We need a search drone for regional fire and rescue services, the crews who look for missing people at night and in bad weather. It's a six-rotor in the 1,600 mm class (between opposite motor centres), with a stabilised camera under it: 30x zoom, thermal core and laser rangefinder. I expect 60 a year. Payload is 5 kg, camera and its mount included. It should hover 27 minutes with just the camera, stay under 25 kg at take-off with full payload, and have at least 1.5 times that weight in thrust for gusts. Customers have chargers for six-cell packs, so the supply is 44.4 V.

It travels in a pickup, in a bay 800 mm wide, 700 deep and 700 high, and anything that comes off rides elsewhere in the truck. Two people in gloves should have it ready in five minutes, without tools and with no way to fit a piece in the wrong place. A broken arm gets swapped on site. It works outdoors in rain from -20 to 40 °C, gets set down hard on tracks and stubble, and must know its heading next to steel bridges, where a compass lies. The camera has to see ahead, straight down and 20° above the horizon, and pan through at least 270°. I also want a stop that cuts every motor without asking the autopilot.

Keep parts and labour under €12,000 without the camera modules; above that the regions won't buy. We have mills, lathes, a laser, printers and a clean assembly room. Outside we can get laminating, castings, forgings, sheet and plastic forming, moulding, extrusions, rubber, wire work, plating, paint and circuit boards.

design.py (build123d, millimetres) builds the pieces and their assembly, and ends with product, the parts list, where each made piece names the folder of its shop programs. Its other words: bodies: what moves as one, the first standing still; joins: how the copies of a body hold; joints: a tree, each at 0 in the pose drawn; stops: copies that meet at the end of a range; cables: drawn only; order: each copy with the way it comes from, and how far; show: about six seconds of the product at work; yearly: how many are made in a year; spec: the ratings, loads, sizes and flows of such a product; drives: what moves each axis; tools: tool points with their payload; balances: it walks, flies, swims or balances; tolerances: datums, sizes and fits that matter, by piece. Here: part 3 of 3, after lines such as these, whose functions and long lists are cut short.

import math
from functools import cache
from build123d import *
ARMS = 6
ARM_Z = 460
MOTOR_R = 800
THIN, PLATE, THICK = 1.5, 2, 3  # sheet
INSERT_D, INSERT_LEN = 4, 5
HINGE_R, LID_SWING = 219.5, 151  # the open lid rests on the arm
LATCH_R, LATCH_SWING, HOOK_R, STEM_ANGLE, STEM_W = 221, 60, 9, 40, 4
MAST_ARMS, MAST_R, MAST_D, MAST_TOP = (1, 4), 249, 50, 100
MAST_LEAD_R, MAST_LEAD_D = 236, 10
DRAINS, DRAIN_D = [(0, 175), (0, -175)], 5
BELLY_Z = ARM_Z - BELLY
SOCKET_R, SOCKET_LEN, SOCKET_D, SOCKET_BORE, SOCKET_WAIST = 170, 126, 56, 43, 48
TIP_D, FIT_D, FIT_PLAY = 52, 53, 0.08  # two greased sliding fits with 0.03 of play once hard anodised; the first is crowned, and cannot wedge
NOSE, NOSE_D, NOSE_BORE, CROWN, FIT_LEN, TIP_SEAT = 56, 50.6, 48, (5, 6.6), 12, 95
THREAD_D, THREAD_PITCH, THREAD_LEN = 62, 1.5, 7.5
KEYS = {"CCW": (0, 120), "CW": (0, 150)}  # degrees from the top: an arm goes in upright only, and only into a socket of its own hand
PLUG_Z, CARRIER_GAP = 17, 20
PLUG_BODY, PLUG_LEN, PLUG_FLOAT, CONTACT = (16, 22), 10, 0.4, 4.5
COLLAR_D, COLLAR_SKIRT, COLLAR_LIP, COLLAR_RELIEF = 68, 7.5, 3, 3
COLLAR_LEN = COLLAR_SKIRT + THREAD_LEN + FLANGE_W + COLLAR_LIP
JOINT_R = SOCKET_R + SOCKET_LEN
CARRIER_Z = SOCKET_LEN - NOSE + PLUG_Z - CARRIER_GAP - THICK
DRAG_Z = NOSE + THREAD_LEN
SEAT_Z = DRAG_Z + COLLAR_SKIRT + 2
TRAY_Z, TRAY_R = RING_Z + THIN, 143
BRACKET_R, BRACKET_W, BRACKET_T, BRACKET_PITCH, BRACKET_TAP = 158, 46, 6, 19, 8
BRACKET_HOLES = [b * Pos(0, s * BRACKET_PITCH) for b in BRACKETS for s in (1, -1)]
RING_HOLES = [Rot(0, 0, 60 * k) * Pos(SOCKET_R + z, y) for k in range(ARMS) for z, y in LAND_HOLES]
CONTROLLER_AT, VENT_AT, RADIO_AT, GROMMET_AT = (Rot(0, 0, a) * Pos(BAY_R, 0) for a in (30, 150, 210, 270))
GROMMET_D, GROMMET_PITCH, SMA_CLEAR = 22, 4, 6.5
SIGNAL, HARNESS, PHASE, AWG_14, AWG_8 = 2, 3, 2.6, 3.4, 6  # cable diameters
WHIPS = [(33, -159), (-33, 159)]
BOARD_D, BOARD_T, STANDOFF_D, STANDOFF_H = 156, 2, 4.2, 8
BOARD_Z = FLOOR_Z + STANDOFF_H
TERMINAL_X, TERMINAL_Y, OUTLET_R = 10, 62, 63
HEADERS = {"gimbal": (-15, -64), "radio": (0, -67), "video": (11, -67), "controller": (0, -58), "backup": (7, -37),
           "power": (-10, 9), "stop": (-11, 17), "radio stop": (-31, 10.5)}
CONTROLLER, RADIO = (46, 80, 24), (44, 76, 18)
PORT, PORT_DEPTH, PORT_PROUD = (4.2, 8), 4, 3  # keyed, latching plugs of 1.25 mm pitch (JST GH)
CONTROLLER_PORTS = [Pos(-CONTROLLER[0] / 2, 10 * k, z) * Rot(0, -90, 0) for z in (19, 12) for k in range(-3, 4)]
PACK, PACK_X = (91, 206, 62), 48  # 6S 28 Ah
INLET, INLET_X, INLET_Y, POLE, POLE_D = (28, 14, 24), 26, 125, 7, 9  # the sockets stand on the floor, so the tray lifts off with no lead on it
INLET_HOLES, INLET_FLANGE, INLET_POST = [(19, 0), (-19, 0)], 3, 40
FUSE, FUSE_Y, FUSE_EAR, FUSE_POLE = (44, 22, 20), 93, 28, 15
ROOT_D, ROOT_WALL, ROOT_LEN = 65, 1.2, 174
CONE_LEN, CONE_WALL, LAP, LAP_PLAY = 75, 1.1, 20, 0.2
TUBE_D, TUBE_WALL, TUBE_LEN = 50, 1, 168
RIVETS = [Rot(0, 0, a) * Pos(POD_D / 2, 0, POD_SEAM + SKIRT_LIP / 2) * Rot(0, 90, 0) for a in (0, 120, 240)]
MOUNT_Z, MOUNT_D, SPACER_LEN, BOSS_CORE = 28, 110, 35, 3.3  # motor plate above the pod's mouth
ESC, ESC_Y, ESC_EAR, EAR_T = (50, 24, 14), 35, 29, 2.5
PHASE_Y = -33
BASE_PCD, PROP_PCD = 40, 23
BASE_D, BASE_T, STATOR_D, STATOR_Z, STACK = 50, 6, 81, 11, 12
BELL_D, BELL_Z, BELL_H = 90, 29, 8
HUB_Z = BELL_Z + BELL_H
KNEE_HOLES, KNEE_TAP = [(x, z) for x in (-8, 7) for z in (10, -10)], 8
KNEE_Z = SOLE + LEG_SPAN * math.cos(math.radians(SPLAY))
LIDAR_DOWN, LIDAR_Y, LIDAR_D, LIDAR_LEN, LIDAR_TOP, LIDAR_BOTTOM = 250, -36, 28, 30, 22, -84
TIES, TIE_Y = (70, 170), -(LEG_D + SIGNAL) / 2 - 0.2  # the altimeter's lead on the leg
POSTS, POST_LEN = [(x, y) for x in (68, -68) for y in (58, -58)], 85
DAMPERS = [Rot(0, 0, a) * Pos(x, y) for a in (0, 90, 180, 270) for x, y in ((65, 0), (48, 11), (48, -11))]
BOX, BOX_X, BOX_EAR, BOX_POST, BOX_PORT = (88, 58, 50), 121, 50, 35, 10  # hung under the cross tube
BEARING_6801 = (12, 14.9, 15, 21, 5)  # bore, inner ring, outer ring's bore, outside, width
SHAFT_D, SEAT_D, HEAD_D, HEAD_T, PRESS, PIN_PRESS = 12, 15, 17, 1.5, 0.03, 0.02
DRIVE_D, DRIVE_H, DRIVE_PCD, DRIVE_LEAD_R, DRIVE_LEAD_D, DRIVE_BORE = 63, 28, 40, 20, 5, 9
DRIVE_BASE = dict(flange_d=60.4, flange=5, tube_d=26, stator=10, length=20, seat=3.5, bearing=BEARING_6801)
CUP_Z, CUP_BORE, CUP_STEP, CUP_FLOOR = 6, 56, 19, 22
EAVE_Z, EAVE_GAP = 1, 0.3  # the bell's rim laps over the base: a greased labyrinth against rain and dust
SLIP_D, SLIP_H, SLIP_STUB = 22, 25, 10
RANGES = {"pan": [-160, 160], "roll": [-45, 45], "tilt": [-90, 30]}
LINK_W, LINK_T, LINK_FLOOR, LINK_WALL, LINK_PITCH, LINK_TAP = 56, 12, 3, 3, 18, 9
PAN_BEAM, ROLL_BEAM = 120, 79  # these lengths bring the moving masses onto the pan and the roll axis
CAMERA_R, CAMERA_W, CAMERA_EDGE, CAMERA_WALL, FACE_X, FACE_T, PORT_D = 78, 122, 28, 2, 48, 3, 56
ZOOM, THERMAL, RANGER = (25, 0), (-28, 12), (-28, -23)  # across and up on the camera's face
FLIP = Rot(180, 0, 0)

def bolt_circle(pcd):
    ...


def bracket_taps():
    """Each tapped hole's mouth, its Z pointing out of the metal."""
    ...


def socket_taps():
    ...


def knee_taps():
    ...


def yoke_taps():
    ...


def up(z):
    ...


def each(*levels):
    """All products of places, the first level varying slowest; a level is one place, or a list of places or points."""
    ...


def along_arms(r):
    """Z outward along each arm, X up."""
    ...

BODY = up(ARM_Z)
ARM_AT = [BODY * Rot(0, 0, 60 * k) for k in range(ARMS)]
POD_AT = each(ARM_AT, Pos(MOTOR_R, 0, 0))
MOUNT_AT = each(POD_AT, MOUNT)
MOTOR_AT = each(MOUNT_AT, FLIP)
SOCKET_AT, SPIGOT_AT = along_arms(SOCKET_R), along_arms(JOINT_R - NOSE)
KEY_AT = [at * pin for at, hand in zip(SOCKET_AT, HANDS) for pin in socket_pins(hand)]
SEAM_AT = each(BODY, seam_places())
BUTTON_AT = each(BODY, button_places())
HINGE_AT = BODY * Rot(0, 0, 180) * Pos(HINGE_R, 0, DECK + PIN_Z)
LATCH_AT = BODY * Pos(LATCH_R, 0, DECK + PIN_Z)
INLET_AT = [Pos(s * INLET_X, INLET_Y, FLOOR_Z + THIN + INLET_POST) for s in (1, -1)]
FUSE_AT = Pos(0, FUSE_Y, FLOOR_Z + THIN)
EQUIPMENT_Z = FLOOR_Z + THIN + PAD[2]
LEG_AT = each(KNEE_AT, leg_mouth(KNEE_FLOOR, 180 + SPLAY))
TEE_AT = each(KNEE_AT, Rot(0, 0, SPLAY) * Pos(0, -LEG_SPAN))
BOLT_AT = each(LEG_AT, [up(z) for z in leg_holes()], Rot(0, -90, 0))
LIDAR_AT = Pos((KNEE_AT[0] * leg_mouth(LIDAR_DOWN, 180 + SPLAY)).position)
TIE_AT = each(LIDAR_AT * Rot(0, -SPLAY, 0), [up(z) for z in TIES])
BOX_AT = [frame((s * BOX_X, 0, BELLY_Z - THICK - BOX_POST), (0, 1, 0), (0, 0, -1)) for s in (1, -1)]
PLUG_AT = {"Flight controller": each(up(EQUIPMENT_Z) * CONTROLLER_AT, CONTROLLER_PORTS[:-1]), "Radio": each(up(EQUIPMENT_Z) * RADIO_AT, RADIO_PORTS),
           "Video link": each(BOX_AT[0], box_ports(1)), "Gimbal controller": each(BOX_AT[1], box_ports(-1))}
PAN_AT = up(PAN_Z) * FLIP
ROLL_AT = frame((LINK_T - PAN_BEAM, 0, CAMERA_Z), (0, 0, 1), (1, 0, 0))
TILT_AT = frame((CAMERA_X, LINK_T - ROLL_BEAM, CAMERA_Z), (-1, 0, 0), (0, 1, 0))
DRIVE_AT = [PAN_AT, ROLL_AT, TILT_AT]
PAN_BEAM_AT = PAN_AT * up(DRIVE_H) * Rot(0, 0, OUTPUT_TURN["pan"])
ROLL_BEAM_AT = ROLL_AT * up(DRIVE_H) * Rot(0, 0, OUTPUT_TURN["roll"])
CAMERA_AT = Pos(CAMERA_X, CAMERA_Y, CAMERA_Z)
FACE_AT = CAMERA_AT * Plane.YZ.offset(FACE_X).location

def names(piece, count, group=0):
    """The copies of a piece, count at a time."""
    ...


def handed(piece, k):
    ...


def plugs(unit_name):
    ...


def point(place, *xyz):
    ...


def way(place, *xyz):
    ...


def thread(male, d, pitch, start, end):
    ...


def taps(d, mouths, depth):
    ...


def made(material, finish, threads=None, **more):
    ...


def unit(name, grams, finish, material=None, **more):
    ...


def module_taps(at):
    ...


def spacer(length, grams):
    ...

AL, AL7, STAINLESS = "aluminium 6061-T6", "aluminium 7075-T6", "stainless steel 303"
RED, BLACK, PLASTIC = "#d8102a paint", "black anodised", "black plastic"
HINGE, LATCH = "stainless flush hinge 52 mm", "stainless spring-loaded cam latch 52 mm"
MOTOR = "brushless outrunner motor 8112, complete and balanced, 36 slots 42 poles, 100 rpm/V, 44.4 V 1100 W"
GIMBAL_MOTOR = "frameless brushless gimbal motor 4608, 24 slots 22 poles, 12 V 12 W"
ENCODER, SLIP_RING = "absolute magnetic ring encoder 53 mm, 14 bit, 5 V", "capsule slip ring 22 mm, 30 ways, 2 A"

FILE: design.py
ARM_CONNECTOR = "polarised blind-mate connector with floating snap-in clips, 2+2 poles, 60 V 40 A"
SUPPLY_CONNECTOR = "keyed flanged anti-spark connector, 9 mm contacts, 160 A"
BELL_TAPS = taps(3, each(up(DRIVE_H), bolt_circle(DRIVE_PCD)), DRIVE_H - CUP_FLOOR)

PIECES = {
    "Lower shell": made("ABS", RED),
    "Upper shell": made("ABS", RED),
    "Seam strip": made("PA12", "grey plastic"),
    "Stub seal": made("foam", "black foam"),
    "Lid": made("ABS", RED),
    "Lid ring": made("ABS", "#d8102a plastic"),
    "Lid gasket": made("foam", "black foam"),
    "Mast": made("PA12", RED),
    "Lower ring": made(AL7, BLACK),
    "Upper ring": made(AL7, BLACK),
    "Wall bracket": made(AL, BLACK, taps(3, bracket_taps(), BRACKET_TAP)),
    "Floor frame": made(AL, BLACK),
    "Floor gasket": made("foam", "black foam"),
    "Crush sleeve": made(AL, "aluminium"),
    "Belly plate": made(AL7, BLACK),
    "Power board": made("FR4", "green"),
    "Damping pad": made("foam", "black foam"),
    "Tray": made(AL7, BLACK),
    "Battery pad": made("rubber EPDM", "black rubber"),
    "Stop pad": made("rubber EPDM", "black rubber"),
    "Pack stop": made("aluminium 6063-T6", BLACK),
    **{f"Arm socket {hand}": made(AL, BLACK, taps(3, socket_taps(), 7)) for hand in KEYS},
    **{f"Arm spigot {hand}": made(AL, BLACK, [thread(True, THREAD_D, THREAD_PITCH, (0, 0, NOSE), (0, 0, DRAG_Z))]) for hand in KEYS},
    "Receptacle carrier": made("ABS", PLASTIC),
    "Plug carrier": made("ABS", PLASTIC),
    "Collar": made(AL, RED, [thread(False, THREAD_D, THREAD_PITCH, (0, 0, COLLAR_SKIRT), (0, 0, COLLAR_LEN - COLLAR_LIP - COLLAR_RELIEF))]),
    "Arm tube": made(AL, RED),
    "Root tube": made(AL, RED),
    "Arm cone": made(AL, RED),
    "Pod": made("PA6-GF30", RED),
    "Pod skirt": made("PA12", RED),
    "Motor plate": made(AL7, BLACK),
    "Clamp plate": made(AL7, BLACK),
    "Leg socket": made(AL, BLACK, taps(4, knee_taps(), KNEE_TAP)),
    "Cross tube": made(AL7, BLACK),
    "Leg": made(AL7, BLACK),
    "Tee": made(AL, BLACK),
    "Skid": made(AL7, BLACK),
    "Skid cap": made("rubber EPDM", "black rubber"),
    "Altimeter pod": made("PA12", "black paint"),
    "Cradle plate": made(AL7, BLACK),
    "Gimbal plate": made(AL7, BLACK),
    "Drive base": made(AL, BLACK, taps(3, each(FLIP, bolt_circle(DRIVE_PCD)), DRIVE_BASE["flange"])),
    "Drive shaft": made(STAINLESS, "stainless steel"),
    "Pan bell": made(AL, BLACK, BELL_TAPS),
    "Roll bell": made(AL, BLACK, BELL_TAPS),
    "Tilt bell": made(AL, "aluminium", BELL_TAPS),
    "Backing plate": made(AL7, BLACK),
    "Pan beam": made(AL, BLACK),
    "Roll beam": made(AL, BLACK),
    "Yoke arm": made(AL, BLACK, taps(4, yoke_taps(), LINK_TAP)),
    "Camera case": made("PA12", "black paint"),
    "Camera cover": made(AL, BLACK),
    "Cover gasket": made("foam", "black foam"),
    "Camera cap": made("PA12", "black paint"),
}
for piece, entry in PIECES.items():
    entry["folder"] = piece.lower().replace(" ", "_")

CATALOGUE = {
    "ISO7380 M3x8": ["Ring screw, thread lock", "Bracket screw, thread lock", "Board screw, thread lock", "Pod screw, thread lock", "Seam screw, nylon patch",
                     "Inlet screw, nylon patch", "Cradle screw, thread lock", "Base screw, thread lock", "Bell screw, thread lock", "Module screw, thread lock",
                     "Cover screw, thread lock", "Box screw, thread lock"],
    "ISO7380 M3x10": ["Deck screw", "Lid screw", "Controller screw", "Pack stop screw", "Tray screw, thread lock", "Camera screw, thread lock", "Flange screw, thread lock"],
    "ISO7380 M3x14": ["Belly screw, nylon patch"],
    "ISO7380 M3x20": ["Hub screw, thread lock"],
    "ISO7380 M4x8": ["Motor screw, thread lock"],
    "ISO7380 M4x10": ["Socket screw, thread lock"],
    "ISO7380 M4x20": ["Corner screw, thread lock"],
    "ISO7380 M4x40": ["Leg bolt"],
    "ISO10642 M3x8": ["Sunk screw, thread lock"],
    "ISO10511 M3": ["Deck nut", "Lid nut", "Controller nut", "Fuse nut", "Pack stop nut"],
    "ISO10511 M4": ["Leg nut"],
    "ISO7089 M4": ["Leg washer"],
    "ISO2338 4x5": ["Key pin"],
    "ISO2338 2.5x8": ["Stop pin"],
    "ISO2338 3x6": ["Ring dowel", "Drive dowel", "Corner dowel"],
    "STUD M3x10": ["Fuse stud", "Inlet stud", "Box stud"],
    "INSERT M3x5": ["Pod insert", "Cover insert", "Seam insert"],
    "STANDOFF M3x8": ["Standoff"],
    "ORING 50.5x1.5": ["O-ring"],
    "ORING 59x2.5": ["Friction ring"],
    "ORING 44x1": ["Zoom O-ring"],
    "ORING 30x1": ["Thermal O-ring"],
    "ORING 11x1": ["Rangefinder O-ring"],
    "BEARING 6801": ["Drive bearing outer ring", "Drive bearing inner ring"],
}
PIECES |= {piece: {"bought": size} for size, pieces in CATALOGUE.items() for piece in pieces}
PIECES |= {
    "Hinge base": unit(HINGE, 18, "stainless steel"),
    "Hinge leaf": unit(HINGE, 12, "stainless steel"),
    "Latch base": unit(LATCH, 20, "stainless steel"),
    "Latch lever": unit(LATCH, 16, "stainless steel"),
    "Latch keeper": unit("stainless keeper plate 24 mm", 11, "stainless steel"),
    "GNSS antenna": unit("GNSS receiver with antenna and compass, CAN, 5 V 0.8 W", 45, "white plastic"),
    "Button": unit("sealed latching push button M12, IP67, 60 V", 9, "stainless steel", threads=[thread(True, 12, 0.75, (0, 0, 0), (0, 0, -12))]),
    "Button seal": unit("rubber sealing washer 12 x 15.5 x 1.6", 0.2, "black rubber", "rubber EPDM"),
    "Button nut": unit("panel nut M12x0.75", 1.5, "stainless steel", threads=[thread(False, 12, 0.75, (0, 0, 0), (0, 0, 2.5))]),
    "Vent": unit("PTFE membrane vent M12x1.5 with O-ring", 3, PLASTIC, threads=[thread(True, 12, 1.5, (0, 0, 0), (0, 0, 10))]),
    "Vent nut": unit("polyamide lock nut M12x1.5", 0.6, PLASTIC, threads=[thread(False, 12, 1.5, (0, 0, 0), (0, 0, 5))]),
    "Sealing washer": unit("stainless washer 3.1 x 9 x 1 with bonded sealing lip", 0.4, "stainless steel"),
    "Main fuse": unit("MIDI fuse 150 A 58 V in a covered holder", 32, PLASTIC),
    "Push rivet": unit("removable nylon push rivet clip 3 mm, grip 4", 0.1, "#d8102a plastic", "PA6"),
    "Arm rivet": unit("ISO 15973 closed-end blind rivet 3.2 x 8", 0.4, RED, "aluminium 5052-H32", set=True),
    "Pod rivet": unit("ISO 15973 closed-end blind rivet 3.2 x 9.5", 0.5, RED, "aluminium 5052-H32", set=True),
    "Drain valve": unit("push-in duckbill drain valve 5 mm", 0.2, "black rubber", "silicone"),
    "Cap vent": unit("self-adhesive PTFE membrane vent 12 mm", 0.1, "white plastic"),
    "Signal plug": unit("JST GH latching plug", 0.2, "white plastic"),
    "Flight controller": unit("flight controller with inertial sensors, barometer and two supply inputs, 5 V 3 W", 85, "dark grey plastic"),
    "Radio": unit("control and telemetry radio, 12 V 5 W", 75, BLACK),
    "Grommet": unit("split push-in grommet 22 mm for four cables", 3, "black rubber", "rubber EPDM"),
    "Whip antenna": unit("whip antenna 2.4 GHz, SMA bulkhead", 14, "dark grey plastic", threads=[thread(True, 6.35, 0.706, (0, 0, 0), (0, 0, 11))]),
    "Whip seal": unit("rubber sealing washer 6.2 x 9 x 1", 0.1, "black rubber", "rubber EPDM"),
    "Whip nut": unit("SMA nut 1/4-36", 0.5, "stainless steel", threads=[thread(False, 6.35, 0.706, (0, 0, 0), (0, 0, 2))]),
    "Battery": unit("semi-solid lithium polymer battery 6S 22.2 V 28 Ah with protection board and thermistor", 2550, "#2a4f9a plastic"),
    "Strap": unit("hook-and-loop strap 20 x 400", 8, "black fabric", "fabric"),
    "Supply socket": unit(SUPPLY_CONNECTOR, 25, "yellow plastic"),
    "Supply plug": unit(SUPPLY_CONNECTOR, 22, "yellow plastic"),
    "Arm receptacle": unit(ARM_CONNECTOR, 8, "yellow plastic"),
    "Arm plug": unit(ARM_CONNECTOR, 8, "yellow plastic"),
    "Speed controller": unit("potted field-oriented speed controller 12S 40 A, opto-isolated input", 45, BLACK),
    "Pod spacer": unit("aluminium hex spacer 5.5 x 35, M3 male-female", 2.3, "aluminium", AL,
                       threads=[*taps(3, [FLIP], 9), thread(True, 3, 0.5, (0, 0, SPACER_LEN), (0, 0, SPACER_LEN + INSERT_LEN))]),
    "Motor stator": unit(MOTOR, 200, "copper", threads=taps(4, each(FLIP, bolt_circle(BASE_PCD)), BASE_T)),
    "Motor rotor": unit(MOTOR, 155, "blackened steel", threads=taps(3, each(up(HUB_Z), bolt_circle(PROP_PCD)), BELL_H)),
    "Propeller CCW": unit("carbon propeller 29 x 9.5, three blades, CCW", 155, PLASTIC),
    "Propeller CW": unit("carbon propeller 29 x 9.5, three blades, CW", 155, PLASTIC),
    "Altimeter": unit("laser altimeter 28 mm, 5 V 0.6 W", 22, PLASTIC),
    "Video link": unit("video encoder and transmitter with built-in antennas, 12 V 10 W", 190, BLACK),

    "Gimbal controller": unit("three-axis field-oriented gimbal controller with its own converter, cased, 44.4 V 3 A", 150, BLACK),
    "Post": spacer(POST_LEN, 10),
    "Box post": spacer(BOX_POST, 4.4),
    "Inlet post": spacer(INLET_POST, 5),
    "Damper": unit("silicone damper ball 16 mm", 2.5, "black rubber", "silicone"),
    "Encoder": unit(ENCODER, 5, "green plastic"),
    "Code ring": unit(ENCODER, 4, "blackened steel"),
    "Slip ring stator": unit(SLIP_RING, 16, PLASTIC),
    "Slip ring rotor": unit(SLIP_RING, 4, PLASTIC),
    "Drive stator": unit(GIMBAL_MOTOR, 58, "copper"),
    "Drive rotor": unit(GIMBAL_MOTOR, 42, "blackened steel"),
    "Preload washer": unit("wave washer 12.2 x 14.8, free height 1.2", 0.2, "stainless steel"),
    "Circlip": unit("DIN 471 circlip 12 x 1", 0.5, "stainless steel", flexible=True),
    "Harness bush": unit("rubber cable bush 11 x 13", 0.3, "black rubber", "rubber EPDM"),
    "Lead bush": unit("rubber cable bush 3.6 x 5", 0.1, "black rubber", "rubber EPDM"),
    "Altimeter bush": unit("rubber cable bush 2 x 5", 0.1, "black rubber", "rubber EPDM"),
    "Cable tie": unit("cable tie 2.5 x 100", 0.3, PLASTIC, "PA6", flexible=True),
    "Zoom camera": unit("30x zoom camera block with sealed front glass, 12 V 5 W", 380, PLASTIC, threads=module_taps(ZOOM)),
    "Thermal camera": unit("thermal camera core 640 x 512 with sealed lens, 12 V 2 W", 110, "dark grey plastic", threads=module_taps(THERMAL)),
    "Rangefinder": unit("laser rangefinder 1,200 m with sealed lenses, 12 V 1 W", 40, "dark grey plastic", threads=module_taps(RANGER)),
    "Inertial sensor": unit("camera interface module with inertial sensor, 12 V 1 W", 18, "green plastic"),
}


def fits(*features):
    """Round features about Z, as (diameter, z, band)."""
    return {"general": "ISO 2768-mK", "features": [{"at": [0, d / 2, z], "size": band} for d, z, band in features]}


TOLERANCES = {
    "Drive shaft": fits((SHAFT_D, 12, "h6"), (SEAT_D + PRESS, CUP_FLOOR + 2, "js6")),  # the inner rings slide, so that the wave washer preloads them
    "Drive base": fits(*[(BEARING_6801[3], z, "JS6") for z in (6, DRIVE_BASE["length"] - 3)], (DRIVE_BASE["tube_d"], DRIVE_BASE["stator"] + 4, "h7"),
                       (DRIVE_BASE["flange_d"], 3, "h9")),
    **{f"{axis.title()} bell": fits((SEAT_D, CUP_FLOOR + 2, "JS6"), (CUP_BORE, CUP_STEP - 4, "H7"), (DRIVE_BASE["flange_d"] + 2 * EAVE_GAP, 3, "H9")) for axis in RANGES},
    **{f"Arm socket {hand}": fits((TIP_D, TIP_SEAT - 4, "H7"), (FIT_D, SOCKET_LEN - 8, "H7")) for hand in KEYS},
    **{f"Arm spigot {hand}": fits((TIP_D - FIT_PLAY, sum(CROWN) / 2, "js7"), (FIT_D - FIT_PLAY, NOSE - 4, "js7"),
                                  (ROOT_D - 2 * ROOT_WALL - LAP_PLAY, SEAT_Z + LAP / 2, "h9")) for hand in KEYS},
    "Arm cone": fits((ROOT_D - 2 * ROOT_WALL - LAP_PLAY, -LAP / 2, "h9"), (TUBE_D - 2 * TUBE_WALL - LAP_PLAY, CONE_LEN + LAP / 2, "h9")),
}

# ---------------------------------------------------------------- bodies, joints, drives
BELLS = ["Pan bell-1", "Roll bell-1", "Tilt bell-1"]


def rotor_body(k):
    return [f"Motor rotor-{k + 1}", f"Clamp plate-{k + 1}", handed("Propeller", k), *names("Hub screw, thread lock", 4, k)]


def drive_fixed(k):
    single = [f"{p}-{k + 1}" for p in ("Drive base", "Stop pin", "Encoder", "Drive stator", "Lead bush")] + [f"Yoke arm-{k}", f"Harness bush-{k + 2}"]
    return [*single, *names("Drive bearing outer ring", 2, k), *names("Drive dowel", 2, 2 * k), *names("Base screw, thread lock", 4, k - 1),
            *names("Corner screw, thread lock", 3, k - 1), *names("Corner dowel", 2, k - 1)]


def drive_output(k):
    single = [f"{p}-{k + 1}" for p in ("Drive shaft", "Preload washer", "Circlip", "Drive rotor", "Code ring")] + names("Drive dowel", 2, 2 * k + 1)
    return single + [BELLS[k]] + names("Drive bearing inner ring", 2, k) + (names("Bell screw, thread lock", 4, k) if k < 2 else names("Camera screw, thread lock", 4))


MODULES = ["Zoom camera-1", "Thermal camera-1", "Rangefinder-1"]
LENS_SEALS = ["Zoom O-ring-1", "Thermal O-ring-1", *names("Rangefinder O-ring", 2)]
BODIES = {
    "frame": [],
    **{f"rotor {k + 1}": rotor_body(k) for k in range(ARMS)},
    **{f"collar {k + 1}": [f"Collar-{k + 1}"] for k in range(ARMS)},
    "lid": ["Lid-1", "Lid ring-1", "Hinge leaf-1", "Latch keeper-1", *names("Lid screw", 4), *names("Sealing washer", 4, 1), *names("Lid nut", 4)],
    "latch": ["Latch lever-1"],
    "pan yoke": ["Pan beam-1", "Harness bush-1", "Slip ring rotor-1", *drive_output(0), *drive_fixed(1)],
    "roll yoke": ["Roll beam-1", "Harness bush-2", *drive_output(1), *drive_fixed(2)],
    "camera": ["Camera case-1", "Camera cover-1", "Cover gasket-1", "Camera cap-1", "Cap vent-1", "Backing plate-1", "Inertial sensor-1", *MODULES, *LENS_SEALS, *drive_output(2),
               *names("Cover insert", 4), *names("Cover screw, thread lock", 4), *names("Module screw, thread lock", 6)],
}


def hinge(name, on, moves, at, axis, **more):
    return {"name": name, "type": "hinge", "on": on, "moves": moves, "at": point(at), "axis": axis, **more}


JOINTS = [
    *[hinge(f"rotor {k + 1}", "frame", f"rotor {k + 1}", at, way(at)) for k, at in enumerate(MOUNT_AT)],
    hinge("pan", "frame", "pan yoke", PAN_AT * up(DRIVE_H / 2), [0, 0, 1], range=RANGES["pan"]),
    hinge("roll", "pan yoke", "roll yoke", ROLL_AT * up(DRIVE_H / 2), [1, 0, 0], range=RANGES["roll"]),
    hinge("tilt", "roll yoke", "camera", TILT_AT * up(DRIVE_H / 2), [0, -1, 0], range=RANGES["tilt"]),
    hinge("latch", "frame", "latch", LATCH_AT, [0, 1, 0], range=[0, LATCH_SWING], holds_by=["Latch base-1", "Latch lever-1"]),
    hinge("lid", "frame", "lid", HINGE_AT, [0, -1, 0], range=[0, LID_SWING], after={"latch": LATCH_SWING}, holds_by=["Latch lever-1", "Latch keeper-1"]),
    *[{"name": f"collar {k + 1}", "type": "screw", "on": "frame", "moves": f"collar {k + 1}", "at": point(at), "axis": way(at, 0, 0, -1), "pitch": THREAD_PITCH,
       "range": [0, 360 * (THREAD_LEN / THREAD_PITCH + 1)], "comes_out": True, "holds_by": [f"Friction ring-{k + 1}", f"Collar-{k + 1}"]}
      for k, at in enumerate(along_arms(JOINT_R))],
]
STOPS = [{"joint": "lid", "at": LID_SWING, "between": ["Lid-1", "Root tube-4"]},
         {"joint": "latch", "at": LATCH_SWING, "between": ["Latch lever-1", "Latch base-1"]}]
# Three blades hover at about 2,000 rpm and 1.3 N m, and take the peak torque at about 2,750 rpm, lifting 39 kg in all;
# the speed controllers limit the current to that torque, and the speed of an unloaded rotor to 3,200 rpm.
# The gimbal's stop pins lie just beyond the controller's ranges.
DRIVES = [
    *[{"joint": f"rotor {k}", "by": [f"Motor stator-{k}", f"Motor rotor-{k}"], "rated": 1.6, "peak": 2.5, "speed": 3200 * 6} for k in range(1, ARMS + 1)],
    *[{"joint": joint, "by": [f"Drive stator-{k}", f"Drive rotor-{k}"], "rated": 0.3, "peak": 0.6, "speed": speed}
      for k, (joint, speed) in enumerate((("pan", 120), ("roll", 100), ("tilt", 120)), 1)],
]


# ---------------------------------------------------------------- joins
def paired(count, *joins):
    """Joins between copies of the same number."""
    return [[f"{a}-{k}", f"{b}-{k}", how] for k in range(1, count + 1) for a, b, how in joins]


def seated(pieces, holder, how):
    return [[piece, holder, how] for piece in pieces]


YOKE_ARMS = names("Yoke arm", 2)
# Glue is epoxy in the arms, legs and drives and under the seam strips; silicone, which is cut for service, in the upper shell's seam and at the
# camera cap, slip ring and altimeter; and adhesive tape under gaskets, pads, antennas and cased electronics
JOINS = [
    *paired(1, ("Upper shell", "Lower shell", "glue"), ("Floor gasket", "Floor frame", "glue"), ("Lid", "Lid ring", "glue"), ("Lid gasket", "Upper shell", "glue"),
            ("Flight controller", "Damping pad", "glue"), ("Altimeter pod", "Leg", "glue"), ("Altimeter", "Altimeter pod", "glue"),
            ("Camera cap", "Camera case", "glue"), ("Inertial sensor", "Zoom camera", "glue"), ("Grommet", "Lower shell", "snap"),
            ("Cover gasket", "Camera case", "glue"), ("Cap vent", "Camera cap", "glue"), ("Slip ring rotor", "Drive shaft", "glue")),
    ["Radio-1", "Damping pad-2", "glue"],
    ["Altimeter bush-1", "Altimeter pod-1", "press"],
    *seated(names("Damping pad", 2), "Floor frame-1", "glue"),
    *seated(names("Standoff", 4) + names("Fuse stud", 2) + names("Inlet stud", 4), "Floor frame-1", "press"),  # self-clinching, their heads and grooves not drawn
    *seated(names("Box stud", 4), "Belly plate-1", "press"),  # self-clinching, of hardened stainless for the 7075 plate
    *seated(names("Mast", 2), "Upper shell-1", "glue"),
    *seated(names("Battery pad", 2), "Tray-1", "glue"),
    *seated(names("Seam strip", ARMS), "Upper shell-1", "glue"),
    *seated(names("Seam strip", ARMS), "Lower shell-1", "glue"),
    *seated(names("Drain valve", len(DRAINS)), "Lower shell-1", "snap"),
    *seated(names("Crush sleeve", len(BRACKET_HOLES)), "Floor frame-1", "glue"),
    *[join for name in PLUG_AT for join in seated(plugs(name), f"{name}-1", "snap")],
    *seated(names("Leg socket", 2), "Cross tube-1", "glue"),
    *seated(names("Damper", len(DAMPERS)), "Cradle plate-1", "snap"),
    *seated(names("Damper", len(DAMPERS)), "Gimbal plate-1", "snap"),
    *paired(2, ("GNSS antenna", "Mast", "glue"), ("Skid", "Tee", "glue"), ("Stop pad", "Pack stop", "glue")),
    *seated(names("Cable tie", len(TIES)), "Leg-1", "tie"),
    *seated(names("Strap", 4), "Tray-1", "tie"),  # the straps close by hook and loop
    *seated(names("Strap", 2, 0), "Battery-1", "tie"),
    *seated(names("Strap", 2, 1), "Battery-2", "tie"),
    *seated(names("Skid cap", 2, 0), "Skid-1", "glue"),
    *seated(names("Skid cap", 2, 1), "Skid-2", "glue"),
    *paired(ARMS, ("Arm receptacle", "Receptacle carrier", "snap"), ("Arm plug", "Plug carrier", "glue"),
            ("Root tube", "Arm cone", "glue"), ("Arm tube", "Arm cone", "glue"), ("Pod", "Arm tube", "glue")),
    *paired(3, ("Drive stator", "Drive base", "glue"), ("Encoder", "Drive base", "glue"), ("Code ring", "Drive rotor", "glue"),
            ("Stop pin", "Drive base", "press"), ("Circlip", "Drive shaft", "snap")),
    *seated(names("Cover insert", 4), "Camera case-1", "press"),  # knurled and set hot
    *[[bush, plate, "press"] for bush, plate in zip(names("Harness bush", 4) + names("Lead bush", 3), ["Pan beam-1", "Roll beam-1", *YOKE_ARMS, "Gimbal plate-1", *YOKE_ARMS])],
]
for k in range(ARMS):
    socket, spigot = handed("Arm socket", k), handed("Arm spigot", k)
    JOINS += seated([f"Receptacle carrier-{k + 1}", f"Stub seal-{k + 1}"], socket, "glue") + seated([f"Plug carrier-{k + 1}", f"Root tube-{k + 1}"], spigot, "glue")
    JOINS += seated(names("Key pin", 3, k) + names("Ring dowel", 4, k), socket, "press")
    JOINS += seated(names("Arm rivet", 6, k)[:2], spigot, "stake") + seated(names("Arm rivet", 6, k)[2:], f"Arm cone-{k + 1}", "stake")
    JOINS += seated(names("Pod rivet", 2, k), f"Arm tube-{k + 1}", "stake")
    JOINS += seated(names("Seam insert", 2, k), f"Seam strip-{k + 1}", "press")  # knurled and set hot
    JOINS += seated(names("Pod insert", 4, k), f"Pod-{k + 1}", "press")  # knurled and set hot
    JOINS += seated(names("Push rivet", len(RIVETS), k), f"Pod skirt-{k + 1}", "snap")
for k, bell in enumerate(BELLS):
    JOINS += [[f"Drive shaft-{k + 1}", bell, "press"], [f"Drive rotor-{k + 1}", bell, "glue"]]
    JOINS += seated(names("Drive bearing outer ring", 2, k) + names("Drive dowel", 2, 2 * k), f"Drive base-{k + 1}", "press")
    JOINS += seated(names("Drive dowel", 2, 2 * k + 1), bell, "press")
for k, yoke_arm in enumerate(YOKE_ARMS):
    JOINS += seated(names("Corner dowel", 2, k), yoke_arm, "press")

# ---------------------------------------------------------------- order of assembly
ABOVE, BELOW, RIGHT, LEFT, BEHIND, AHEAD = [0, 0, 1], [0, 0, -1], [1, 0, 0], [-1, 0, 0], [0, 1, 0], [0, -1, 0]
LATCH_OPEN = {"aside": {"Latch lever-1": [20, 0, 0]}}


def put(pieces, side=None, travel=30):
    step = {"put": [pieces] if isinstance(pieces, str) else pieces}
    return {**step, "from": side, "travel": travel} if side else step


def group(name, steps, side=None, travel=30):
    """Built aside, then brought in."""
    return [{"group": name, "steps": steps}, put(f"@{name}", side, travel)]


def bearing_steps(kind, k, at):
    return [put([f"{kind} bearing {r} ring-{2 * k + i}" for r in ("outer", "inner")], way(at, 0, 0, side)) for i, side in ((1, -1), (2, 1))]


def from_places(pieces, places, travel=15):
    """One step for each piece, along the Z of its place."""
    return [put(piece, way(at), travel) for piece, at in zip(pieces, places)]


def from_both_sides(pieces):
    return [put(pieces[0::2], ABOVE, 15), put(pieces[1::2], BELOW, 15)]


def motor_steps(k):
    n, top, under = k + 1, way(MOUNT_AT[k]), way(MOTOR_AT[k])
    return [put(f"Motor plate-{n}"), put(f"Speed controller-{n}", top), put(names("Controller screw", 2, k), top), put(names("Controller nut", 2, k), under),
            put([f"Motor stator-{n}", f"Motor rotor-{n}"], under), put(names("Motor screw, thread lock", 4, k), top)]


def arm_steps(k):
    n, arm, under = k + 1, ARM_AT[k], way(MOTOR_AT[k])
    tip, root = way(arm, 1, 0, 0), way(arm, -1, 0, 0)
    return [put(handed("Arm spigot", k)), put(f"Root tube-{n}", tip), put(f"Arm cone-{n}", tip), put(f"Arm tube-{n}", tip), put(f"Pod-{n}", tip, 50),
            *from_both_sides(names("Arm rivet", 6, k) + names("Pod rivet", 2, k)), put(f"Friction ring-{n}", root, 80), put(f"O-ring-{n}", root, 60),
            put(f"Plug carrier-{n}", root), put(f"Arm plug-{n}", root, 40), put(names("Pod insert", 4, k), under, 70), put(names("Pod spacer", 4, k), under, 70),
            *group(f"motor {n}", motor_steps(k), under, 70), put(names("Pod screw, thread lock", 4, k), under, 60), put(f"Pod skirt-{n}", BELOW, 50),
            *from_places(names("Push rivet", len(RIVETS), k), each(POD_AT[k], RIVETS))]


def coupling_steps(k):
    under, tip = way(MOTOR_AT[k]), way(ARM_AT[k], 1, 0, 0)
    return [*group(f"arm {k + 1}", arm_steps(k), tip, 80),  # the collar turns as it draws the arm home
            put(handed("Propeller", k), under), put(f"Clamp plate-{k + 1}", under), put(names("Hub screw, thread lock", 4, k), under)]


def drive_steps(k):
    n, out, back = k + 1, way(DRIVE_AT[k]), way(DRIVE_AT[k], 0, 0, -1)
    bell = [put(BELLS[k]), put([f"Drive shaft-{n}", *names("Drive dowel", 2, 2 * k + 1)], out, 40), put(f"Drive rotor-{n}", back), put(f"Code ring-{n}", back)]
    return [put(f"Drive base-{n}"), put(f"Stop pin-{n}", out), put(names("Drive dowel", 2, 2 * k), back), *bearing_steps("Drive", k, DRIVE_AT[k]),
            put(f"Encoder-{n}", out), put(f"Drive stator-{n}", out),
            *group(f"drive bell {n}", bell, out, 40), put(f"Preload washer-{n}", back), put(f"Circlip-{n}", back)]


def gimbal_steps():
    modules = [step for module, seals in zip(MODULES, (LENS_SEALS[:1], LENS_SEALS[1:2], LENS_SEALS[2:]))
               for step in group(f"sealed {module}", [put(module), put(seals, RIGHT)], LEFT)]
    cover = [put("Camera cover-1"), *modules, put(names("Module screw, thread lock", 6), RIGHT), put("Inertial sensor-1", AHEAD, 70)]
    tilt = [*drive_steps(2), put("Camera case-1", BEHIND), put("Backing plate-1", BEHIND, 140), put(names("Camera screw, thread lock", 4), BEHIND, 140),
            *group("cap", [put("Camera cap-1"), put("Cap vent-1", AHEAD)], BEHIND), put([*names("Cover insert", 4), "Cover gasket-1"], RIGHT),
            *group("sensors", cover, RIGHT, 130), put(names("Cover screw, thread lock", 4), RIGHT),
            *group("tilt arm", [put("Yoke arm-2"), put(names("Corner dowel", 2, 1), LEFT)], AHEAD),
            put(names("Base screw, thread lock", 4, 1), AHEAD), put(["Harness bush-4", "Lead bush-3"], AHEAD)]
    roll = [*drive_steps(1), put("Roll beam-1", RIGHT), put(names("Bell screw, thread lock", 4, 1), RIGHT),
            *group("roll arm", [put("Yoke arm-1"), put(names("Corner dowel", 2), ABOVE)], LEFT), put(names("Base screw, thread lock", 4), LEFT),
            put("Harness bush-2", RIGHT), put(["Harness bush-3", "Lead bush-2"], LEFT),
            *group("tilt axis", tilt, RIGHT), put(names("Corner screw, thread lock", 3, 1), LEFT, 70)]
    mount = [put("Cradle plate-1"), put(names("Damper", len(DAMPERS)), ABOVE), put("Gimbal plate-1", ABOVE), put("Lead bush-1", ABOVE)]
    return [*drive_steps(0), put("Pan beam-1", BELOW), put([*names("Bell screw, thread lock", 4), "Harness bush-1"], BELOW), *group("roll axis", roll, BELOW),
            put(names("Corner screw, thread lock", 3), ABOVE, 60), *group("damped mount", mount, ABOVE, 40), put(names("Base screw, thread lock", 2, 4), ABOVE),
            put(["Slip ring stator-1", "Slip ring rotor-1"], ABOVE), put(names("Flange screw, thread lock", 2), ABOVE)]


def leg_steps(k):
    n, foot, skid, bolt = k + 1, way(LEG_AT[k]), TEE_AT[k], BOLT_AT[2 * k]
    altimeter = [] if k else [put("Altimeter pod-1", foot, 160), put("Altimeter-1", BELOW, 40), put("Altimeter bush-1", ABOVE),
                              put(names("Cable tie", len(TIES))) | {"in_place": "tied"}]
    return [put(f"Leg-{n}", foot, 50), *altimeter, put(f"Tee-{n}", foot, 40), put(names("Leg washer", 2, k), way(bolt)), put(names("Leg bolt", 2, k), way(bolt), 50),
            put(names("Leg washer", 2, 2 + k), way(bolt, 0, 0, -1), 15), put(names("Leg nut", 2, k), way(bolt, 0, 0, -1), 15), put(f"Skid-{n}", way(skid), 300),
            put(f"Skid cap-{2 * n - 1}", way(skid), 40), put(f"Skid cap-{2 * n}", way(skid, 0, 0, -1), 40)]


def socket_steps(k):
    n, tip, root = k + 1, way(SOCKET_AT[k]), way(SOCKET_AT[k], 0, 0, -1)
    clock, *keys = from_places(names("Key pin", 3, k), KEY_AT[3 * k:])
    return [put(handed("Arm socket", k)), clock, put(f"Receptacle carrier-{n}", tip, 70), put(f"Arm receptacle-{n}", tip, 80), *keys,
            put(f"Collar-{n}", root, 150), put(f"Stub seal-{n}", root, 120), *from_both_sides(names("Ring dowel", 4, k))]


def inner_frame_steps():
    sockets = [step for k in range(ARMS) for step in group(f"socket {k + 1}", socket_steps(k), ABOVE)]
    return [put("Lower ring-1"), *sockets, put("Upper ring-1", ABOVE), put(names("Ring screw, thread lock", len(RING_HOLES)), ABOVE),
            put(names("Ring screw, thread lock", len(RING_HOLES), 1), BELOW),
            put(names("Wall bracket", ARMS), BELOW), put(names("Bracket screw, thread lock", len(BRACKET_HOLES)), ABOVE, 70)]


def lower_shell_steps():
    strips = [step for k, arm in enumerate(ARM_AT)
              for step in group(f"strip {k + 1}", [put(f"Seam strip-{k + 1}"), *from_places(names("Seam insert", 2, k), SEAM_AT[2 * k:])], ABOVE)]
    return [put("Lower shell-1"), *strips, put(["Grommet-1", "Vent-1", *names("Drain valve", len(DRAINS))], BELOW), put("Vent nut-1", ABOVE, 90)]


def floor_steps():
    """The whole supply is wired here, on the bench."""
    return [put("Floor frame-1"), put(names("Standoff", 4) + names("Fuse stud", 2) + names("Inlet stud", 4) + names("Crush sleeve", len(BRACKET_HOLES)), BELOW),
            put("Floor gasket-1", BELOW), put("Main fuse-1", ABOVE), put(names("Fuse nut", 2), ABOVE),
            put("Power board-1", ABOVE), put(names("Board screw, thread lock", 4), ABOVE),
            put(names("Inlet post", 4), ABOVE), put(names("Supply socket", 2), ABOVE), put(names("Inlet screw, nylon patch", 4), ABOVE),
            put(names("Damping pad", 2), ABOVE), put(["Flight controller-1", "Radio-1"], ABOVE)]


def upper_shell_steps():
    buttons = [step for k, at in enumerate(BUTTON_AT, 1)
               for step in (put(f"Button seal-{k}", way(at)), put(f"Button-{k}", way(at)), put(f"Button nut-{k}", way(at, 0, 0, -1)))]
    return [put("Upper shell-1"), *buttons, put("Lid gasket-1", ABOVE), put(["Latch base-1", "Latch lever-1"], ABOVE),
            *group("hinge", [put(["Hinge base-1", "Hinge leaf-1"]), put(names("Lid screw", 2, 1), BELOW)], ABOVE),
            put(names("Deck screw", 4), ABOVE), put(names("Sealing washer", 4), BELOW, 60), put(names("Deck nut", 4), BELOW, 60),
            put(names("Mast", 2), ABOVE, 50), put(names("GNSS antenna", 2), ABOVE)]


ORDER = [
    put("Cross tube-1"), put("Leg socket-1", RIGHT, 40), put("Leg socket-2", LEFT, 40), *leg_steps(0), *leg_steps(1),
    *group("belly plate", [put("Belly plate-1"), put(names("Box stud", 4), ABOVE)], ABOVE), put(names("Socket screw, thread lock", 8), ABOVE),
    put(names("Post", 4) + names("Box post", 4), BELOW), put(names("Sunk screw, thread lock", 4), ABOVE),
    put(["Video link-1", "Gimbal controller-1"], BELOW), put(names("Box screw, thread lock", 4), BELOW),
    *group("lower shell", lower_shell_steps(), ABOVE), *group("floor", floor_steps(), ABOVE, 100),
    put(names("Whip antenna", 2), BELOW), put(names("Whip seal", 2), ABOVE, 90), put(names("Whip nut", 2), ABOVE, 90),
    *group("inner frame", inner_frame_steps(), ABOVE, 100), put(names("Belly screw, nylon patch", len(BRACKET_HOLES)), BELOW),
    *group("upper shell", upper_shell_steps(), ABOVE, 60), *from_places(names("Seam screw, nylon patch", len(SEAM_AT)), SEAM_AT),
    *group("gimbal", gimbal_steps(), BELOW), put(names("Cradle screw, thread lock", 4), BELOW, 12),
    *[step for k in range(ARMS) for step in coupling_steps(k)],
    *[step for name, places in PLUG_AT.items() for step in from_places(plugs(name), places, 12)],
    *group("tray", [put("Tray-1"), put(names("Battery pad", 2) + names("Pack stop", 2), ABOVE), put(names("Pack stop screw", 4), ABOVE),
                    put(names("Pack stop nut", 4), BELOW), put(names("Stop pad", 2), ABOVE)], ABOVE, 160),
    put(names("Tray screw, thread lock", ARMS), ABOVE, 160),
    put(names("Battery", 2), ABOVE, 160), {"put": names("Strap", 4), "in_place": "threaded"},  # threaded through the tray before it goes in
    put(names("Supply plug", 2), ABOVE, 160),
    {"group": "lid ring", "steps": [put("Lid ring-1"), put("Latch keeper-1", BELOW), put(names("Lid screw", 2), BELOW),
                                    put(names("Sealing washer", 2, 2), ABOVE), put(names("Lid nut", 2), ABOVE)]},
    put("@lid ring", ABOVE, 80) | LATCH_OPEN, put(names("Sealing washer", 2, 3), ABOVE),
    put(names("Lid nut", 2, 1), ABOVE),  # tightened with the hinge swung open, where the key reaches the screws
    put("Lid-1", ABOVE, 100) | LATCH_OPEN,
]


# ---------------------------------------------------------------- cables
# 44.4 V, 44 A in hover and 115 A for seconds (128 A from packs sagged to 40 V): two packs in series through the 150 A fuse > 160 A anti-spark plugs,
#   which isolate the aircraft > 8 AWG > power board.
# 44.4 V, 19 A an arm at peak: 30 A fuse > XT60 outlet > 14 AWG pair > blind-mate connector > 14 AWG pair > speed controller > three phases > stator.
# 44.4 V, fused at 4 A on the power board: gimbal controller, which feeds the pan drive with its encoder and, through the slip ring, the other two and the camera, at 12 V.
# 12 V, 3 A (1.3 A drawn), from the power board on a fuse of its own: radio, video link and a 5 V, 2 A stand-by supply for the flight controller.
# 5 V, 3 A (1.1 A drawn), from the power board on a fuse of its own: flight controller, which feeds both GNSS receivers and the altimeter.
# The flight controller commands each speed controller by an opto-isolated signal pair.
# The stop button and the radio's stop output each open the board's MOSFET switch, past the flight controller, and so cut the supply of all nine drives.
# The power button does the same and shuts the converters down. Both buttons close to cut, so that a broken lead drops no aircraft.
# From switch-on the MOSFET switch stays open until the radio arms the drives.
# Each signal lead or harness is one jacket round supply, return and data cores, and the antenna leads are coaxial
# The M5 ring lugs of the 8 AWG leads, the phases' bullet plugs and the plugs in the power board's headers are not drawn
PLUS, MINUS, DATA = "red rubber", "black rubber", "grey rubber"
WORLD, BOARD_TOP = Location(), up(BOARD_Z + BOARD_T)
CONTROLLER_FACE = up(EQUIPMENT_Z) * CONTROLLER_AT * Pos(-CONTROLLER[0] / 2, 0)
RADIO_FACE = up(EQUIPMENT_Z) * RADIO_AT * Pos(-RADIO[0] / 2, 0)
LOOM_Z = TRAY_Z - 8


def via(place, at, heading, body="frame"):
    return [body, point(place, *at), way(place, *heading)]


def cable(d, finish, *through):
    return {"d": d, "finish": finish, "through": list(through)}


def plugged(unit_name, port, side=-1):
    """At the back of a signal plug, heading into it (-1) or out of it (1)."""
    return via(PLUG_AT[unit_name][port], (0, 0, PORT_PROUD), (0, 0, side))


def to_controller(port):
    """Over the power board into one of the flight controller's sockets."""
    return [via(CONTROLLER_FACE, (-34, CONTROLLER_PORTS[port].position.Y, LOOM_Z - EQUIPMENT_Z - 3), (1, 0, -0.3)), plugged("Flight controller", port)]


def from_header(name, heading=ABOVE):
    return via(BOARD_TOP, (*HEADERS[name], 0), heading)


def supply_cables():
    cables, plug_top = [], INLET[2] + 18
    for k, (at, side) in enumerate(zip(INLET_AT, (1, -1))):
        for pole, finish in ((POLE, PLUS), (-POLE, MINUS)):
            cables.append(cable(AWG_8, finish, via(at, (pole, PACK[1] / 2 - INLET_Y, plug_top + 22), BEHIND), via(at, (pole, 0, plug_top), BELOW)))
        cables.append(cable(AWG_8, (PLUS, MINUS)[k], via(at, (side * POLE, 0, 0), BELOW), via(at, (side * POLE, -24, -23), (0, -1, -0.1)),
                            via(BOARD_TOP, (side * (TERMINAL_X + 3), TERMINAL_Y + 3, AWG_8 / 2), (-side, -0.8, 0))))
        cables.append(cable(AWG_8, (MINUS, PLUS)[k], via(at, (-side * POLE, 0, 0), BELOW), via(FUSE_AT, (side * FUSE_POLE, FUSE[1] / 2, FUSE[2] - 4), AHEAD)))
    return cables


def arm_cables(k):
    arm, mount = ARM_AT[k], MOUNT_AT[k]
    inboard, outboard = SOCKET_R + CARRIER_Z + THICK - PLUG_LEN, JOINT_R - NOSE + PLUG_Z + PLUG_LEN
    low, esc_side, coil = BOARD_Z + BOARD_T + AWG_14 / 2 - ARM_Z, ESC_Y - ESC[1] / 2, 3 - STATOR_Z
    cables = [cable(AWG_14, finish, via(arm, (OUTLET_R, 0.8 * y, low), RIGHT), via(arm, (122, y, -62), (1, 0, 0.25)), via(arm, (154, y, -26), (0.45, 0, 1)),
                    via(arm, (192, y, -1), RIGHT), via(arm, (inboard, y, 0), RIGHT)) for y, finish in ((CONTACT, PLUS), (-CONTACT, MINUS))]
    cables.append(cable(SIGNAL, DATA, via(arm, (inboard, 0, CONTACT), LEFT), via(arm, (186, 0, 5), LEFT), via(arm, (149, 0, -24), (-0.6, 0, -1)),
                        via(arm, (125, 0, LOOM_Z - ARM_Z), LEFT), via(arm, (50, 0, LOOM_Z - ARM_Z), LEFT), *to_controller((4, 2, 6, 3, 1, 0)[k])))
    for d, finish, y, z, x in ((AWG_14, PLUS, CONTACT, 0, -21), (SIGNAL, DATA, 0, CONTACT, -17), (AWG_14, MINUS, -CONTACT, 0, -13)):
        cables.append(cable(d, finish, via(arm, (outboard, y, z), RIGHT), via(arm, (MOTOR_R - 130, y, z), RIGHT),
                            via(mount, (-42, y, 10), RIGHT), via(mount, (x, esc_side, 9), BEHIND)))
    for x in (-4, 0, 4):
        cables.append(cable(PHASE, MINUS, via(mount, (x, esc_side, 10), AHEAD), via(mount, (x, PHASE_Y + 11, 11), AHEAD),
                            via(mount, (x, PHASE_Y, 0), BELOW), via(mount, (x, PHASE_Y, coil), BELOW)))
    return cables


def sensor_cables():
    loom, grommet, cables = LOOM_Z - ARM_Z, up(BELLY_Z) * GROMMET_AT, []
    for k, port in zip(MAST_ARMS, (8, 9)):
        arm = ARM_AT[k]
        cables.append(cable(SIGNAL, DATA, via(arm, (MAST_R, 0, MAST_TOP), BELOW), via(arm, (MAST_LEAD_R, 0, 39), (-0.3, 0, -1)), via(arm, (224, 0, 31), LEFT),
                            via(arm, (174, 0, 31), LEFT), via(arm, (155, -20, -20), BELOW), via(arm, (135, -18, loom), LEFT), via(arm, (60, -5, loom), LEFT), *to_controller(port)))
    for at, side, name in zip(BUTTON_AT, (-1, 1), ("power", "stop")):
        gap = BODY * Rot(0, 0, 90 + 15 * side)
        cables.append(cable(SIGNAL, DATA, via(at, (0, 0, -17), BELOW), via(gap, (153, 12 * side, -22), (-0.7, 0.3 * side, -1)), via(gap, (128, 24 * side, loom - 6), LEFT),
                            via(gap, (55, 0, loom - 4), LEFT), from_header(name, BELOW)))
    for (x, y), port, heading in zip(WHIPS, (25, -25), ((-0.6, 1, 0), (-0.2, -1, 0))):
        cables.append(cable(SIGNAL, MINUS, via(WORLD, (x, y, BELLY_Z - THICK + 11), ABOVE), via(WORLD, (0.7 * x, 0.8 * y, LOOM_Z - 6), heading),
                            via(RADIO_FACE, (-25, port, 30), (1, 0, -0.7)), via(RADIO_FACE, (0, port, 10), RIGHT)))
    return cables + [
        cable(SIGNAL, MINUS, via(LIDAR_AT, (0, LIDAR_Y, LIDAR_BOTTOM + LIDAR_LEN), ABOVE), via(LIDAR_AT, (0, LIDAR_Y, LIDAR_TOP + 2), ABOVE),
              *[via(tie, (0, TIE_Y, 0), ABOVE) for tie in TIE_AT], via(WORLD, (212, -22, KNEE_Z - 45), (-0.4, -0.3, 1)),
              via(WORLD, (150, -80, KNEE_Z), (-1, -0.6, 0)), via(WORLD, (30, -112, KNEE_Z), LEFT), via(grommet, (GROMMET_PITCH, 0, 0), ABOVE), via(WORLD, (14, -80, LOOM_Z - 2), BEHIND), *to_controller(7)),
        cable(HARNESS, DATA, from_header("controller"), via(WORLD, (8, -34, LOOM_Z - 3), (0.5, 1, 0)), *to_controller(11)),
        cable(HARNESS, PLUS, from_header("backup"), via(WORLD, (14, -18, LOOM_Z - 3), (0.5, 1, 0)), *to_controller(10)),
        cable(SIGNAL, DATA, plugged("Radio", 0, 1), via(RADIO_FACE, (-40, 0, LOOM_Z - EQUIPMENT_Z), LEFT), *to_controller(5)),
        cable(HARNESS, PLUS, from_header("radio"), via(WORLD, (-24, -58, LOOM_Z - 10), (-1, 0.3, 0)), plugged("Radio", 1)),
        cable(SIGNAL, DATA, from_header("radio stop"), via(WORLD, (-44, -4, LOOM_Z - 10), (-1, -0.8, 0)), plugged("Radio", 2)),
    ]


def gimbal_cables():
    grommet, port_z, box = up(BELLY_Z) * GROMMET_AT, BOX_AT[0].position.Z - BOX_PORT, "Gimbal controller"
    cables = [cable(HARNESS, MINUS, from_header(name), via(WORLD, (8 * s, -91, LOOM_Z - 12), AHEAD), via(grommet, (0, GROMMET_PITCH * s, 0), BELOW),
                    via(WORLD, (45 * s, -112, port_z), (s, 0.2, 0)), end) for name, s, end in (("video", 1, plugged("Video link", 1)), ("gimbal", -1, plugged(box, 5)))]
    cables.append(cable(SIGNAL, MINUS, plugged(box, 6, 1), via(WORLD, (-45, -118, port_z), RIGHT), via(grommet, (-GROMMET_PITCH, 0, 0), ABOVE),
                        via(WORLD, (4, -70, LOOM_Z - 2), BEHIND), *to_controller(12)))
    cables.append(cable(HARNESS, MINUS, plugged(box, 0, 1), via(WORLD, (0, 38, port_z + 12), RIGHT), plugged("Video link", 0)))
    cables += [cable(HARNESS, MINUS, plugged(box, port, 1), via(WORLD, (-50, 2 * y - 3, port_z + 7), RIGHT), via(WORLD, (1 - SLIP_D / 2, y, port_z), RIGHT))
               for port, y in ((2, HARNESS), (3, 0), (4, -HARNESS))]

    def from_slip_ring(y):
        return [via(PAN_AT, (0, y, z), ABOVE, "pan yoke") for z in (SLIP_STUB - LINK_FLOOR, DRIVE_H + 1)]

    def through(k, x, y):
        """Along a drive's hollow shaft, where the cable takes the twist."""
        fixed, moving = ("frame", "pan yoke", "roll yoke", "camera")[k:k + 2]
        return [via(DRIVE_AT[k], (x, y, -1), ABOVE, fixed), via(DRIVE_AT[k], (x, y, DRIVE_H + 1), ABOVE, moving)]

    def over_yoke(k, beam_at, reach, y):
        """From one drive's bell along the beam and through the next arm's window."""
        body, side = ("pan yoke", "roll yoke")[k], (1, -1)[k]
        return [via(beam_at, (14, y, 11), RIGHT, body), via(beam_at, (reach, y, 11), (1, 0, 0.2), body),
                via(DRIVE_AT[k + 1], (62, -side * y, -1.5), (-1, 0, -0.55), body)]

    def into_stator(k):
        body = ("frame", "pan yoke", "roll yoke")[k]
        return [via(DRIVE_AT[k], (DRIVE_LEAD_R, 0, z), ABOVE, body) for z in (-LINK_FLOOR, DRIVE_BASE["stator"] - 2)]

    def bend(k, x, y):
        return via(DRIVE_AT[k], (x, y, -11.5), LEFT, ("pan yoke", "roll yoke")[k - 1])

    lay = HARNESS - 0.1
    return cables + [
        cable(HARNESS, MINUS, plugged(box, 1, 1), via(WORLD, (0, 18, port_z + 4), RIGHT), *into_stator(0)),
        cable(HARNESS, MINUS, *from_slip_ring(-lay), *over_yoke(0, PAN_BEAM_AT, PAN_BEAM - 52, lay), bend(1, DRIVE_LEAD_R + 10, -lay), *into_stator(1)),
        cable(HARNESS, MINUS, *from_slip_ring(lay), *over_yoke(0, PAN_BEAM_AT, PAN_BEAM - 52, -lay), bend(1, 12, lay), *through(1, -lay, 0),
              *over_yoke(1, ROLL_BEAM_AT, ROLL_BEAM - 52, lay), bend(2, DRIVE_LEAD_R + 10, lay), *into_stator(2)),
        cable(HARNESS, MINUS, *from_slip_ring(0), *over_yoke(0, PAN_BEAM_AT, PAN_BEAM - 52, 0), bend(1, 12, 0), *through(1, 0, 0),
              *over_yoke(1, ROLL_BEAM_AT, ROLL_BEAM - 52, 0), bend(2, 12, 0), *through(2, 0, 0), via(CAMERA_AT, (0, -4, 0), BEHIND, "camera")),
        *[cable(HARNESS, DATA, via(FACE_AT, (*at, -48), BELOW, "camera"), via(CAMERA_AT, (FACE_X - 74, -4, 0.7 * at[1]), BEHIND, "camera")) for at in (THERMAL, RANGER)],
        cable(SIGNAL, DATA, via(FACE_AT, (16, 0, -110), BELOW, "camera"), via(CAMERA_AT, (FACE_X - 119, 7, 0), AHEAD, "camera"), via(CAMERA_AT, (FACE_X - 103, -2, 0), RIGHT, "camera")),
    ]


CABLES = [*supply_cables(), *[c for k in range(ARMS) for c in arm_cables(k)], *sensor_cables(), *gimbal_cables()]

SPIN = {f"rotor {k + 1}": -1 if k % 2 else 1 for k in range(ARMS)}


def flying(turns, seconds, **gimbal):
    return {"move": {**{rotor: sense * 360 * turns for rotor, sense in SPIN.items()}, **gimbal}, "seconds": seconds, "steady": True}


product = {
    "name": "Emergency hexacopter drone",
    "yearly": 60,
    "pieces": PIECES,
    "bodies": BODIES,
    "joins": JOINS,
    "joints": JOINTS,
    "stops": STOPS,
    "drives": DRIVES,
    "tolerances": TOLERANCES,
    "tools": [{"on": "Belly plate-1", "at": [0, 0, BELLY_Z - THICK], "payload_kg": 5}],  # the gimbal counts toward it
    "balances": True,  # it flies; unpowered it stands on its skids
    "cables": CABLES,
    "order": ORDER,
    "show": [
        {"move": {"latch": LATCH_SWING}, "seconds": 0.3}, {"move": {"lid": LID_SWING}, "seconds": 0.8},
        {"move": {"lid": 0}, "seconds": 0.7}, {"move": {"latch": 0}, "seconds": 0.3},
        flying(2, 1.2, pan=-120, tilt=-30), flying(5, 1.2, pan=-60, roll=35, tilt=-90),
        flying(8, 1.4, pan=100, roll=-35, tilt=20), flying(10, 1, pan=0, roll=0, tilt=0),
    ],
    # Mass, hover power and time are estimates with batteries and gimbal
    "spec": {"grams": 20400, "volts": 44.4, "watts": 1950, "run_hours": 0.5, "use": "outdoor", "celsius": [-20, 40], "rpm": 2200},
}
